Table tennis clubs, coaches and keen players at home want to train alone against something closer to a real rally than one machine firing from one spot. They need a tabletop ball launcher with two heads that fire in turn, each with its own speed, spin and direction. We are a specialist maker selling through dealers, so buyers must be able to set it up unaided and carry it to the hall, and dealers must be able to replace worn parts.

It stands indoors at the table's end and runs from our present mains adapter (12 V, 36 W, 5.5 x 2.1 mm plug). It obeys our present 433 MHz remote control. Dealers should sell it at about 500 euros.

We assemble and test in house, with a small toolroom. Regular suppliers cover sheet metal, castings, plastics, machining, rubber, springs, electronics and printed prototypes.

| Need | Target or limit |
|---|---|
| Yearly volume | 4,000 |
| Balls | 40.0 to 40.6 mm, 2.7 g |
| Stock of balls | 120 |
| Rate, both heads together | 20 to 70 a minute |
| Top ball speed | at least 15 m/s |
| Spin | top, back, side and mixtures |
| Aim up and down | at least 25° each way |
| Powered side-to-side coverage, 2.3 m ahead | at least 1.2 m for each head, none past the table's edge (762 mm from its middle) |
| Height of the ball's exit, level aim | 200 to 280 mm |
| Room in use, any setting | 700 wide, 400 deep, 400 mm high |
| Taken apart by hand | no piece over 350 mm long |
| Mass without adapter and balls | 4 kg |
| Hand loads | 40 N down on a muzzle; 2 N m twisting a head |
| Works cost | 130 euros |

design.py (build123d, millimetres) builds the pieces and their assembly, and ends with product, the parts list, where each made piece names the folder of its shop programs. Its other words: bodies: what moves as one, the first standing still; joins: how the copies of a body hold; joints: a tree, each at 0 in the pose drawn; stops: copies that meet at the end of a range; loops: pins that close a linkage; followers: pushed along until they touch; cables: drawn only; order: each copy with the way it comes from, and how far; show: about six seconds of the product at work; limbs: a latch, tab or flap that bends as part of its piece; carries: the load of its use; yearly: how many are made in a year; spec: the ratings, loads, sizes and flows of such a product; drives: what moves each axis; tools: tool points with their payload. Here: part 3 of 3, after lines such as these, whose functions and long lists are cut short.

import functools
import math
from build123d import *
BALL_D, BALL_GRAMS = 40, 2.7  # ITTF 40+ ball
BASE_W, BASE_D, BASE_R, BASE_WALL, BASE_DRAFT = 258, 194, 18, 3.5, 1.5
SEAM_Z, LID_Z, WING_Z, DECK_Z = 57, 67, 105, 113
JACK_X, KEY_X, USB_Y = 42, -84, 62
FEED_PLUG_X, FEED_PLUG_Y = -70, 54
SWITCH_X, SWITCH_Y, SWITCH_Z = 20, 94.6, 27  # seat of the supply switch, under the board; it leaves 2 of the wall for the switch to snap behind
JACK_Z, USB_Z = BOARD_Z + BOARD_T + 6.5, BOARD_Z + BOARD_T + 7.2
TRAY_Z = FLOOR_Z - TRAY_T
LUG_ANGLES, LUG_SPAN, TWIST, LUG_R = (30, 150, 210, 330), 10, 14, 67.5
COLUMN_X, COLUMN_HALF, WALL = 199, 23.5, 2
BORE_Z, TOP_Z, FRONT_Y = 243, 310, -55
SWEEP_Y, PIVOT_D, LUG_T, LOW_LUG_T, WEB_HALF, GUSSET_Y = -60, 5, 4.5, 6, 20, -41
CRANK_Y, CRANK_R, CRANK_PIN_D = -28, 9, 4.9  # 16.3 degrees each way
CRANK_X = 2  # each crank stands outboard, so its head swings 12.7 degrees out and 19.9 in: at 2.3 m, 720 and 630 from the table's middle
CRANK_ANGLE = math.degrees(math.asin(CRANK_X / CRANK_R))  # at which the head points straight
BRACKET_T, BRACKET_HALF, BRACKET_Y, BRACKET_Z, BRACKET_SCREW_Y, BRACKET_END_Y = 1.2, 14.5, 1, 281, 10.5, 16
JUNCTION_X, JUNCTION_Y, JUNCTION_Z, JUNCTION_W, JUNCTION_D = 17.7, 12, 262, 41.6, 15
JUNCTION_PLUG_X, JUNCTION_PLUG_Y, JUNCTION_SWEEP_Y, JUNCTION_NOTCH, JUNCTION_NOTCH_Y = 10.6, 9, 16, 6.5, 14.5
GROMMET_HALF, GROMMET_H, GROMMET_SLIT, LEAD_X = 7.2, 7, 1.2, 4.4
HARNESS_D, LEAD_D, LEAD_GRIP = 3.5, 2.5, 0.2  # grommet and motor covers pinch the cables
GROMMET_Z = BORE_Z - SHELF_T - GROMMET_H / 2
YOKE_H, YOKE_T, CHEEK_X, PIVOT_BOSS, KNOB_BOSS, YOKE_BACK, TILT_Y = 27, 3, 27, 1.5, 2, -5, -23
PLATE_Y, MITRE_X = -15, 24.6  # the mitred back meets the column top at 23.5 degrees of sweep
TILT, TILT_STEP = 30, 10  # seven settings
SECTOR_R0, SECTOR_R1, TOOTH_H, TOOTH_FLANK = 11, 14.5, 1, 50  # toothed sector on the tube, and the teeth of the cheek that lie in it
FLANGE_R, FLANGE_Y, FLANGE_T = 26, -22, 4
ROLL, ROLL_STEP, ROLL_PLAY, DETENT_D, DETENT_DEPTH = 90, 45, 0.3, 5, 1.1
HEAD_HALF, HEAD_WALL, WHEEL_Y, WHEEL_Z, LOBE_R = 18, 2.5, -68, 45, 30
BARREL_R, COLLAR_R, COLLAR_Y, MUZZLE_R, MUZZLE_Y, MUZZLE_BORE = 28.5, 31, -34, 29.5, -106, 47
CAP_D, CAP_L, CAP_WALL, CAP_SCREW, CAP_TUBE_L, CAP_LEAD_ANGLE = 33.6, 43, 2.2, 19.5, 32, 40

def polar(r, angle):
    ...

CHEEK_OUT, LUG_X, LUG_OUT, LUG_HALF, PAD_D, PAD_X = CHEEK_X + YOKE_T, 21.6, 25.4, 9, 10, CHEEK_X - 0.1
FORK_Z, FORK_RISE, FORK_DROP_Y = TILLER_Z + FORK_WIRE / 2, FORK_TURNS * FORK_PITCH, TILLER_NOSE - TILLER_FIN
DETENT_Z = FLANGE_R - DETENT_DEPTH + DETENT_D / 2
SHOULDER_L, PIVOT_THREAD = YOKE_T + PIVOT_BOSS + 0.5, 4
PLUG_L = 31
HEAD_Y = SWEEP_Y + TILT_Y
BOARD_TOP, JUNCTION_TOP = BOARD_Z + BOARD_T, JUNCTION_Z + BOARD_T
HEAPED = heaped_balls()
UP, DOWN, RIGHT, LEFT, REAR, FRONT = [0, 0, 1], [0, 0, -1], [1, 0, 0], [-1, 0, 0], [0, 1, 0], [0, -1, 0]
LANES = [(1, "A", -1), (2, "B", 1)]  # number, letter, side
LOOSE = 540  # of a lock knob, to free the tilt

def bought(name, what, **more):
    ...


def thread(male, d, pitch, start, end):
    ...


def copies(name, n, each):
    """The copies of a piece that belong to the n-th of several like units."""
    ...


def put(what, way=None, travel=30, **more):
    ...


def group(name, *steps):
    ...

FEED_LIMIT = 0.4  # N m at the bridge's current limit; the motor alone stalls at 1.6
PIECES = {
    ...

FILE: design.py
    **bought("USB socket", "USB-A receptacle, upright, 3 A", material="nickel steel", finish="nickel", grams=2.5),
    **bought("USB plug", "USB plug, USB-A, moulded on a 3.5 mm four-core cable, 2 A", material="pvc", finish="black plastic", grams=7),
    **bought("Power jack", "board barrel jack 5.5 x 2.1, 24 V 5 A", material="pbt", finish="black plastic", grams=1.5),
    **bought("Supply switch", "snap-in rocker switch 21 x 15, hole 19.2 x 13, on-off, 12 V DC 6 A, with two-core lead and plug", material="pbt", finish="black plastic", grams=5),
    **bought("Aerial", "helical antenna 433 MHz, 5.6 x 28, solder leg", material="copper", finish="copper", grams=1.2),
    **bought("Thumb screw", "knurled thumb screw M4 x 10, head 10 x 9.5", material="steel", finish="nickel", grams=6.6, threads=[thread(True, 4, 0.7, (0, 0, 0), (0, 0, -10))]),
    **bought("Lock knob", "knurled thumb screw M4 x 10, head 11.5 x 9.5", material="steel", finish="nickel", grams=8.4, threads=[thread(True, 4, 0.7, (0, 0, 0), (0, 0, -10))]),
    **bought("Pivot screw", "low-head shoulder screw 5 x 5, M4 x 4, with locking patch", material="steel", finish="blackened steel", grams=2, threads=[thread(True, 4, 0.7, (0, 0, -SHOULDER_L), (0, 0, -SHOULDER_L - PIVOT_THREAD))]),
    **{name: {"bought": "table tennis ball 40+", "material": "ABS", "finish": "#f4f1e6 plastic", "grams": BALL_GRAMS, "prop": True} for name in ("Muzzle ball", "Hopper ball")},
    **bought("Foot", "FOOT 12x2"), **bought("Set screw", "ISO4026 M4x4"), **bought("Shaft clip", "DIN6799 7"), **bought("Stop pin", "ISO2338 3x8"),
    **bought("Column insert", "INSERT M4x6"), **bought("Pivot insert", "INSERT M4x4"),
    # the machine screws and the set screw are ordered with a nylon locking patch
    **bought("Feed motor screw", "ISO7045 M3x6"), **bought("Disc screw", "ISO7045 M3x8"), **bought("Wheel motor screw", "ISO7045 M2.5x5"), **bought("Wheel screw", "ISO7045 M2.5x5"),
    **bought("Sweep motor screw", "ISO7045 M1.6x2.5"),
    **bought("Board screw", "TAPPING 2.9x9.5"), **bought("Tray screw", "TAPPING 2.9x9.5"), **bought("Case screw", "TAPPING 2.9x9.5"),
    **bought("Leaf screw", "TAPPING 2.9x6.5"), **bought("Bracket screw", "TAPPING 2.9x9.5"), **bought("Junction screw", "TAPPING 2.2x6.5"), **bought("Shell screw", "TAPPING 2.2x19"),

    **bought("Elbow screw", "TAPPING 2.2x13"), **bought("Cover screw", "TAPPING 2.2x9.5"), **bought("Motor cover screw", "TAPPING 2.2x9.5"),
}

# The balls lie loose: those in the hopper are listed with the disc that stirs them, the one in each muzzle with its head
BODIES = {"frame": ["Base tub-1"], "feed rotor": ["Feed motor shaft-1", "Feed shaft-1", "Set screw-1", "Feed cam-1", "Shaft clip-1", "Shaft clip-2", "Metering disc-1", "Disc screw-1", *copies("Hopper ball", 1, len(HEAPED))]}
JOINTS = [{"name": "feed", "type": "hinge", "on": "frame", "moves": "feed rotor", "at": [0, 0, TRAY_Z], "axis": UP}]
DRIVES = [{"joint": "feed", "by": ["Feed motor-1", "Feed motor shaft-1"], "rated": 0.32, "peak": FEED_LIMIT, "speed": 300}]
JOINS = [["Shaft bush-1", "Feeder housing-1", "press"], *[[part, "Main board-1", "solder"] for part in ("Power jack-1", "Aerial-1")], *[[foot, "Base tub-1", "glue"] for foot in copies("Foot", 1, 4)],
         ["Supply switch-1", "Base tub-1", "snap"],  # its sprung flanks catch behind the rear wall
         ["Hopper-1", "Feeder housing-1", "snap"],  # a bayonet: four hooks under the deck, two of them behind sprung catches
         *[[insert, "Feeder housing-1", "press"] for insert in copies("Column insert", 1, 4)]]  # knurled, and melted in with a hot tip
STOPS, LOOPS, FOLLOWERS, LIMBS, TOOLS = [], [], [], [], []
for n, lane, side in LANES:
    x = side * COLUMN_X
    yoke_name, tube_name, head_name = f"yoke {lane}", f"tube {lane}", f"head {lane}"
    BODIES |= {f"crank {lane}": [f"Sweep motor shaft-{n}", f"Sweep crank-{n}"], yoke_name: [f"Yoke-{n}", f"Sweep spring-{n}"],
               tube_name: [f"Tilt tube-{n}", *copies("Pivot insert", n, 2), f"Pivot screw-{n}", f"Retaining spring-{n}"], f"knob {lane}": [f"Lock knob-{n}"],
               head_name: [*copies("Head shell", n, 2), *copies("Shell screw", n, 4), f"Stop pin-{n}", f"Spin ring-{n}", f"Detent plunger-{n}", f"Muzzle ball-{n}", *copies("Wheel motor", n, 2),
                           *copies("Wheel motor screw", n, 4), *copies("Motor cover", n, 2), *copies("Motor cover screw", n, 4)],
               f"detent ball {lane}": [f"Detent ball-{n}"]}
    JOINTS += [{"name": f"sweep crank {lane}", "type": "hinge", "on": "frame", "moves": f"crank {lane}", "at": [x + side * CRANK_X, CRANK_Y, BRACKET_Z], "axis": UP},
               {"name": f"sweep {lane}", "type": "hinge", "on": "frame", "moves": yoke_name, "at": [x, SWEEP_Y, BORE_Z], "axis": UP},  # its travel is the crank's; only a hand takes it on to the column top
               {"name": f"tilt {lane}", "type": "hinge", "on": yoke_name, "moves": tube_name, "at": [x, HEAD_Y, BORE_Z], "axis": LEFT, "range": [-TILT, TILT], "holds_by": [f"Lock knob-{n}", f"Yoke-{n}"], "after": {f"tilt lock {lane}": LOOSE}},
               {"name": f"tilt lock {lane}", "type": "screw", "pitch": 0.7, "on": tube_name, "moves": f"knob {lane}", "at": [x + CHEEK_X, HEAD_Y, BORE_Z], "axis": RIGHT, "range": [0, 2160], "comes_out": True},
               {"name": f"roll {lane}", "type": "hinge", "on": tube_name, "moves": head_name, "at": [x, HEAD_Y + FLANGE_Y, BORE_Z], "axis": REAR, "range": [-ROLL, ROLL], "holds_by": [f"Detent ball-{n}", f"Tilt tube-{n}"]},
               {"name": f"roll detent {lane}", "type": "slide", "on": head_name, "moves": f"detent ball {lane}", "at": [x, HEAD_Y + FLANGE_Y, BORE_Z + DETENT_Z], "axis": UP, "range": [0, DETENT_DEPTH + 0.1]}]
    LOOPS += [{"between": [yoke_name, f"crank {lane}"], "at": [x, CRANK_Y + polar(CRANK_R, CRANK_ANGLE)[0], BORE_Z + FORK_Z], "axis": UP, "type": "slot", "along": REAR}]
    STOPS += [{"joint": f"tilt {lane}", "at": way * TILT, "between": [f"Tilt tube-{n}", f"Yoke-{n}"]} for way in (-1, 1)]
    STOPS += [{"joint": f"roll {lane}", "at": way * ROLL, "between": [f"Stop pin-{n}", f"Tilt tube-{n}"]} for way in (-1, 1)]
    FOLLOWERS += [{"joint": f"roll detent {lane}", "between": [f"Detent ball-{n}", f"Tilt tube-{n}"], "toward": -1}, {"joint": f"tilt click {lane}", "between": [f"tilt click {lane}", f"Tilt tube-{n}"], "toward": -1}]
    LIMBS += [{"name": f"tilt click {lane}", "of": f"Yoke-{n}", "box": [[LUG_OUT, TILT_Y - SECTOR_R1 - 1, -YOKE_H], [CHEEK_OUT + KNOB_BOSS + 1, PLATE_Y, YOKE_H]],
               "at": [x + CHEEK_X + YOKE_T / 2, SWEEP_Y + PLATE_Y, BORE_Z], "axis": UP, "range": [0, 3.2]}]
    DRIVES += [{"joint": f"sweep crank {lane}", "by": [f"Sweep motor-{n}", f"Sweep motor shaft-{n}"], "rated": 0.045, "peak": 0.17, "speed": 360}]
    TOOLS += [{"on": f"Spin ring-{n}", "at": [x, HEAD_Y + MUZZLE_Y, BORE_Z], "payload_kg": BALL_GRAMS / 1000}]
    JOINS += [[f"USB socket-{n}", "Main board-1", "solder"], [f"Sweep crank-{n}", f"Sweep motor shaft-{n}", "press"],
              [f"Column peg half-{n}", f"Column socket half-{n}", "glue"],  # ABS solvent cement, in the tongue and groove and on the pegs
              [f"USB plug-{n}", f"USB socket-{n}", "press"],  # held by the socket's springs, and pulled out by hand
              [f"Sweep spring-{n}", f"Yoke-{n}", "clamp"],  # its legs grip the tiller's nose; the bracket keeps its coil on the post
              *[[insert, f"Tilt tube-{n}", "press"] for insert in copies("Pivot insert", n, 2)],  # knurled, and melted in with a hot tip
              [f"Spin ring-{n}", f"Head shell-{2 * n}", "glue"]]  # to one shell only, so that the head still opens
    for k, level, way in ((2 * n - 1, "upper", 1), (2 * n, "lower", -1)):
        wheel = f"{level} wheel {lane}"
        BODIES[wheel] = [f"Wheel motor shaft-{k}", f"Wheel bush-{k}", f"Wheel hub-{k}", f"Tyre-{k}", f"Wheel screw-{k}"]
        JOINTS += [{"name": wheel, "type": "hinge", "on": head_name, "moves": wheel, "at": [x, HEAD_Y + WHEEL_Y, BORE_Z + way * WHEEL_Z], "axis": [-way, 0, 0]}]
        DRIVES += [{"joint": wheel, "by": [f"Wheel motor-{k}", f"Wheel motor shaft-{k}"], "rated": 0.003, "peak": 0.006, "speed": 90000}]  # at 0.6 A and 1 A; each shot draws on the wheel's inertia
        JOINS += [[f"Wheel bush-{k}", f"Wheel motor shaft-{k}", "press"], [f"Tyre-{k}", f"Wheel hub-{k}", "overmould"]]


def shell_steps(k, outside, inside):
    """One head shell with its motor, wheel and motor cover."""
    return [group(f"wheel {k}", put(f"Wheel hub-{k}"), put(f"Tyre-{k}", outside, 15)),
            group(f"motor {k}", put([f"Wheel motor-{k}", f"Wheel motor shaft-{k}"]), put(f"Wheel bush-{k}", inside, 12)),
            group(f"shell {k}", put(f"Head shell-{k}"), put(f"@motor {k}", outside), put(copies("Wheel motor screw", k, 2), inside, 20),
                  put(f"@wheel {k}", inside), put(f"Wheel screw-{k}", inside, 12), put(f"Motor cover-{k}", outside, 45), put(copies("Motor cover screw", k, 2), outside, 45))]


def column_steps(n, lane):
    """One column, from its halves to its head."""
    upper, lower = 2 * n - 1, 2 * n
    left_insert, right_insert = copies("Pivot insert", n, 2)
    return [*shell_steps(upper, RIGHT, LEFT), *shell_steps(lower, LEFT, RIGHT),
            group(f"tube {lane}", put(f"Tilt tube-{n}"), put(left_insert, LEFT, 10), put(right_insert, RIGHT, 10), put(f"Retaining spring-{n}", UP, 45)),
            group(f"head {lane}", put(f"@shell {lower}"), put([f"Detent plunger-{n}", f"Detent ball-{n}"], RIGHT, 35),
                  put(f"@tube {lane}", RIGHT, 60, aside={f"Detent ball-{n}": [0, 0, DETENT_DEPTH + 0.1]}), put(f"Stop pin-{n}", RIGHT, 35),
                  put(f"@shell {upper}", RIGHT, 45), put(copies("Shell screw", upper, 2), RIGHT), put(copies("Shell screw", lower, 2), LEFT), put(f"Spin ring-{n}", FRONT, 10),
                  put(f"Yoke-{n}", REAR, 40), put(f"Pivot screw-{n}", LEFT, 15), put(f"Lock knob-{n}", RIGHT, 15), put(f"Sweep spring-{n}", UP, 15)),
            group(f"sweep drive {lane}", put(f"Motor bracket-{n}"), put([f"Sweep motor-{n}", f"Sweep motor shaft-{n}"], UP, 15), put(copies("Sweep motor screw", n, 2), DOWN, 12), put(f"Sweep crank-{n}", DOWN, 12)),
            group(f"column {lane}", put(f"Column socket half-{n}"), put(f"Column peg half-{n}", REAR if lane == "A" else FRONT, 20), put(f"Elbow-{n}", UP, 20), put(copies("Elbow screw", n, 4), UP, 85),
                  put(f"Ball guide-{n}", UP, 60), put(f"Cable grommet-{n}", UP, 15), put(f"@head {lane}", UP, 70), put(f"@sweep drive {lane}", UP, 40), put(copies("Bracket screw", n, 2), UP, 45),
                  put(f"Junction board-{n}", UP), put(copies("Junction screw", n, 2), UP, 20), put(f"Sweep cover-{n}", UP, 70), put(copies("Cover screw", n, 4), UP, 70))]


# All leads come with their plugs on. A wheel lead's bare end goes through its motor cover and is soldered to the motor; the others are laid in the grommet and plugged in from above
ORDER = [put("Base tub-1"), put(copies("Foot", 1, 4), DOWN, 10),
         put("Supply switch-1", REAR, 30),  # its lead and plug go in through the opening ahead of it
         group("board", put("Main board-1"), put([*copies("USB socket", 1, 2), "Power jack-1", "Aerial-1"], UP, 15)),
         put("@board", path=[[0, -3.5, 0], [0, 0, 30]]), put(copies("Board screw", 1, 5), UP),
         group("feeder", put("Feed tray-1"), put(copies("Non-return leaf", 1, 2), DOWN, 25), put(copies("Leaf screw", 1, 2), DOWN, 12), put(["Feed motor-1", "Feed motor shaft-1"], DOWN, 25),
               put(copies("Feed motor screw", 1, 4), UP, 25), put("Feed shaft-1", UP, 20), put("Set screw-1", REAR, 15), put("Feed cam-1", UP, 80), put("Shaft clip-1", LEFT, 20)),
         put("@feeder", UP, 50), put(copies("Tray screw", 1, 4), UP, 45),
         group("housing", put("Feeder housing-1"), put(["Shaft bush-1", *copies("Column insert", 1, 4)], UP, 15)),
         put("@housing", UP, 95), put(copies("Case screw", 1, 4), DOWN, 65), put("Shaft clip-2", LEFT, 20), put("Metering disc-1", UP, 20), put("Disc screw-1", UP, 20),
         *column_steps(1, "A"), put("@column A", LEFT, 50), *column_steps(2, "B"), put("@column B", RIGHT, 50), put(copies("Thumb screw", 1, 4), UP, 15),
         put("USB plug-1", LEFT, 15), put("USB plug-2", RIGHT, 15), put("Hopper-1", UP, 60, turn={"at": [0, 0, DECK_Z], "axis": UP, "angle": -TWIST}),
         # in use every ball goes into the hopper and reaches the head through its column
         put(copies("Muzzle ball", 1, 2), path=[[0, 0, 4], [0, -40, 0]]), *[put(name, UP, 150) for name in copies("Hopper ball", 1, len(HEAPED))]]


def cable(d, *through):
    return {"d": d, "finish": "black rubber", "through": [[body, list(point), list(way)] for body, point, way in through]}


def from_junction(x, offset):
    """From a socket on top of the junction board in a loop, down through its notch and the shelf, and out through the grommet."""
    socket, notch = x - offset * JUNCTION_PLUG_X / LEAD_X, JUNCTION_NOTCH_Y + 2.5
    if offset:
        loop = [("frame", ((socket + x + offset) / 2, JUNCTION_Y + 1, JUNCTION_TOP + 18 + offset / 2), (offset, 0.5 * LEAD_X, 0))]
    else:
        loop = [("frame", (x - 10, 7, JUNCTION_TOP + 23), UP), ("frame", (x, 11, JUNCTION_TOP + 34), RIGHT), ("frame", (x + 10, 16, JUNCTION_TOP + 23), DOWN)]
    return [("frame", (socket, JUNCTION_PLUG_Y, JUNCTION_TOP), UP), *loop, ("frame", (x + offset, notch, JUNCTION_Z), DOWN), ("frame", (x + offset, 11, GROMMET_Z + 9), DOWN),
            ("frame", (x + offset, 20, GROMMET_Z), REAR), ("frame", (x + offset, 29, GROMMET_Z), REAR)]


def to_wheel_motor(lane, x, way):
    """In through the motor cover's outlet, to the tags."""
    y, z = polar(1, CAP_LEAD_ANGLE)
    return [(f"head {lane}", (x + way * (HEAD_HALF + CAP_TUBE_L + 4), HEAD_Y + WHEEL_Y + r * y, BORE_Z + way * (WHEEL_Z + r * z)), (0, -y, -way * z)) for r in (22, 11.3)]


# Electrics. 12 V from the 36 W (3 A) mains adapter: barrel jack, the supply switch (two-core lead on J5), a 3 A fuse in case a larger adapter is plugged in, and Q7 against crossed poles. 3.3 V, 25 mA from a 78L33 for the controller and the 433 MHz radio.
# Feed motor (12 V; 0.2 A running, 0.3 A at 0.32 N m, stall 1.3 A): bridge U3, two-core lead from J4. U3 limits it to 0.36 A; at that limit the controller turns it back 15 degrees to free a pinched ball.
# Each column: four-core harness on a 2 A USB-A plug (+12 V and three switched returns; A on J2 with Q1 to Q3, B on J3 with Q4 to Q6) to its junction board. A TVS array at each socket (D7, D8; 14.2 V) guards all four.
# From there two-core leads run to the sweep motor (0.06 A, stall 0.2 A) and to both wheel motors (0.3 A each in play, 0.6 A while they run up, stall 4 A).
# A column's three switches share a shunt (R15, R16). The controller's comparator ends each pulse at 1.3 A, which is both wheels at their rating or one at its peak, and a head that stays there for 10 s is switched off.
# Behind that, each wheel motor has a 0.75 A resettable fuse on the junction board, which a stall trips in under a second.
# Sum: 1.6 A in play, and 1.7 A for the moment of a pinched ball (the rating plate says 2 A). From the three shunts the controller holds it to 2.9 A while the wheels run up, within the adapter's 3 A.
# There are no brakes, encoders or home switches: the sweep is stopped by eye. All gates and the bridge's inputs are pulled down, so the motors stand at power-up; the remote's red key, the supply switch or the jack stops them.
CABLES = [cable(LEAD_D, ("frame", (FEED_PLUG_X, FEED_PLUG_Y, BOARD_TOP), UP), ("frame", (FEED_PLUG_X, 44, 57), FRONT), ("frame", (FEED_PLUG_X, 34, 44), DOWN), ("frame", (-58, 0, 26), (0.4, -1, 0)),
                ("frame", (-32, -70, 34), FRONT), ("frame", (-20, -84, TRAY_Z - 12.5), RIGHT), ("frame", (-8, -70.5, TRAY_Z - 12.5), REAR)),
          cable(LEAD_D, ("frame", (-FEED_PLUG_X, FEED_PLUG_Y, BOARD_TOP), UP), ("frame", (-FEED_PLUG_X, 44, 57), FRONT), ("frame", (-FEED_PLUG_X, 34, 44), DOWN), ("frame", (50, 42, 25), (-1, 0.5, 0)),
                ("frame", (SWITCH_X + 3.5, SWITCH_Y - 20.5, SWITCH_Z), REAR))]
for n, lane, side in LANES:
    x = side * COLUMN_X
    CABLES += [cable(HARNESS_D, *from_junction(x, 0), ("frame", (x - side * 3, 50, 212), (0, 0.35, -1)), ("frame", (x - side * 14, 72, 110), (0, 0.15, -1)), ("frame", (x - side * 20, 82, 48), DOWN),
                     ("frame", (x - side * 20, 62, 23), FRONT), ("frame", (x - side * 8, 42, 37), (side * 0.2, 0, 1)), ("frame", (x - side * 17, 57, USB_Z), (-side, 0.7, 0)),
                     ("frame", (side * (BASE_W / 2 + PLUG_L), USB_Y, USB_Z), (-side, 0, 0))),
               *[cable(1.2, ("frame", (x + JUNCTION_PLUG_X + way, JUNCTION_SWEEP_Y, JUNCTION_TOP), UP), ("frame", (x + 16 + way, 2, 296), (0, -1, 0.6)),
                       ("frame", (x + side * CRANK_X + 9, CRANK_Y + 4 * way + 3, BRACKET_Z + 25.5), (-1, -0.6, 0)),
                       ("frame", (x + side * CRANK_X, CRANK_Y + 4.2 * way, BRACKET_Z + 25.5), LEFT)) for way in (-1, 1)]]
CABLES += [
    cable(LEAD_D, *from_junction(-COLUMN_X, LEAD_X), ("frame", (-COLUMN_X + 22, 46, 200), (0.5, 0, -1)), ("frame", (-COLUMN_X + 56, 34, 150), (0.8, -0.6, 0)), ("frame", (-COLUMN_X + 46, 0, 205), (-0.2, -0.5, 1)),
          ("frame", (-COLUMN_X + 42, -52, 280), (0.1, -0.8, 0.7)), *to_wheel_motor("A", -COLUMN_X, 1)),
    cable(LEAD_D, *from_junction(-COLUMN_X, -LEAD_X), ("frame", (-COLUMN_X - 10, 48, 195), (-0.1, 0, -1)), ("frame", (-COLUMN_X - 30, 36, 110), (-1, -0.5, 0)), ("frame", (-COLUMN_X - 54, 8, 142), (0, -0.6, 1)),
          ("frame", (-COLUMN_X - 48, -60, 178), FRONT), *to_wheel_motor("A", -COLUMN_X, -1)),
    cable(LEAD_D, *from_junction(COLUMN_X, LEAD_X), ("frame", (COLUMN_X + 8, 48, 205), (0, 0.5, -1)), ("frame", (COLUMN_X - 2, 76, 190), (-0.4, 0.6, 0.7)), ("frame", (COLUMN_X - 28, 50, 268), (-0.2, -0.8, 0.7)),
          ("frame", (COLUMN_X - 30, -40, 290), FRONT), ("frame", (COLUMN_X + 5, -68, 292), (1, -0.4, 0)), ("frame", (COLUMN_X + 50, -114, 304), (0.3, -1, 0.2)), *to_wheel_motor("B", COLUMN_X, 1)),
    cable(LEAD_D, *from_junction(COLUMN_X, -LEAD_X), ("frame", (COLUMN_X - 10, 42, 190), (-0.1, 0, -1)), ("frame", (COLUMN_X - 40, 30, 120), (-1, -0.5, -0.3)), ("frame", (COLUMN_X - 66, -25, 120), (-0.1, -1, 0.4)),
          ("frame", (COLUMN_X - 64, -75, 168), (0.1, -1, 0.5)), *to_wheel_motor("B", COLUMN_X, -1))]


def set_heads(tilts, rolls):
    """Loosen the knobs, aim and roll both heads by hand, tighten the knobs."""
    aim = {f"{joint} {lane}": angle for joint, angles in (("tilt", tilts), ("roll", rolls)) for lane, angle in zip("AB", angles)}
    loosen, tighten = ({"move": {f"tilt lock {lane}": turn for lane in "AB"}, "seconds": 0.25} for turn in (LOOSE, 0))
    return [loosen, {"move": aim, "seconds": 0.8}, tighten]


WHEEL_JOINTS = [f"{level} wheel {lane}" for lane in "AB" for level in ("upper", "lower")]

product = {
    "name": "Dual-head table tennis ball launcher",
    "yearly": 4000,
    "pieces": PIECES, "bodies": BODIES, "joins": JOINS, "joints": JOINTS, "stops": STOPS, "loops": LOOPS, "followers": FOLLOWERS, "limbs": LIMBS,
    "drives": DRIVES, "tools": TOOLS, "cables": CABLES, "order": ORDER,
    "show": [*set_heads((20, -10), (45, -45)),
             {"move": {"feed": 720, "sweep crank A": 720, "sweep crank B": -720, **{wheel: 3600 for wheel in WHEEL_JOINTS}}, "seconds": 4, "steady": True},
             *set_heads((0, 0), (0, 0))],
    "carries": [{"on": ["Hopper-1"], "newtons": 3.2}],  # 120 balls
    # The mains adapter, the remote control and the plate that shuts one hole for play with one head are loose accessories, and are left out
    "spec": {"grams": 3600, "size": [530, None, 318], "volts": 12, "watts": 36,  # of the adapter
             "loads": [{"joint": "feed", "newton_metres": FEED_LIMIT}, *[{"joint": f"roll {lane}", "newton_metres": 2} for lane in "AB"],  # a jammed ball; a hand against the roll stop
                       {"on": "Head shell-3", "newtons": 40, "way": DOWN, "at": [COLUMN_X + HEAD_HALF / 2, HEAD_Y + MUZZLE_Y + 4, BORE_Z + MUZZLE_R]}]},  # a hand on the muzzle
}
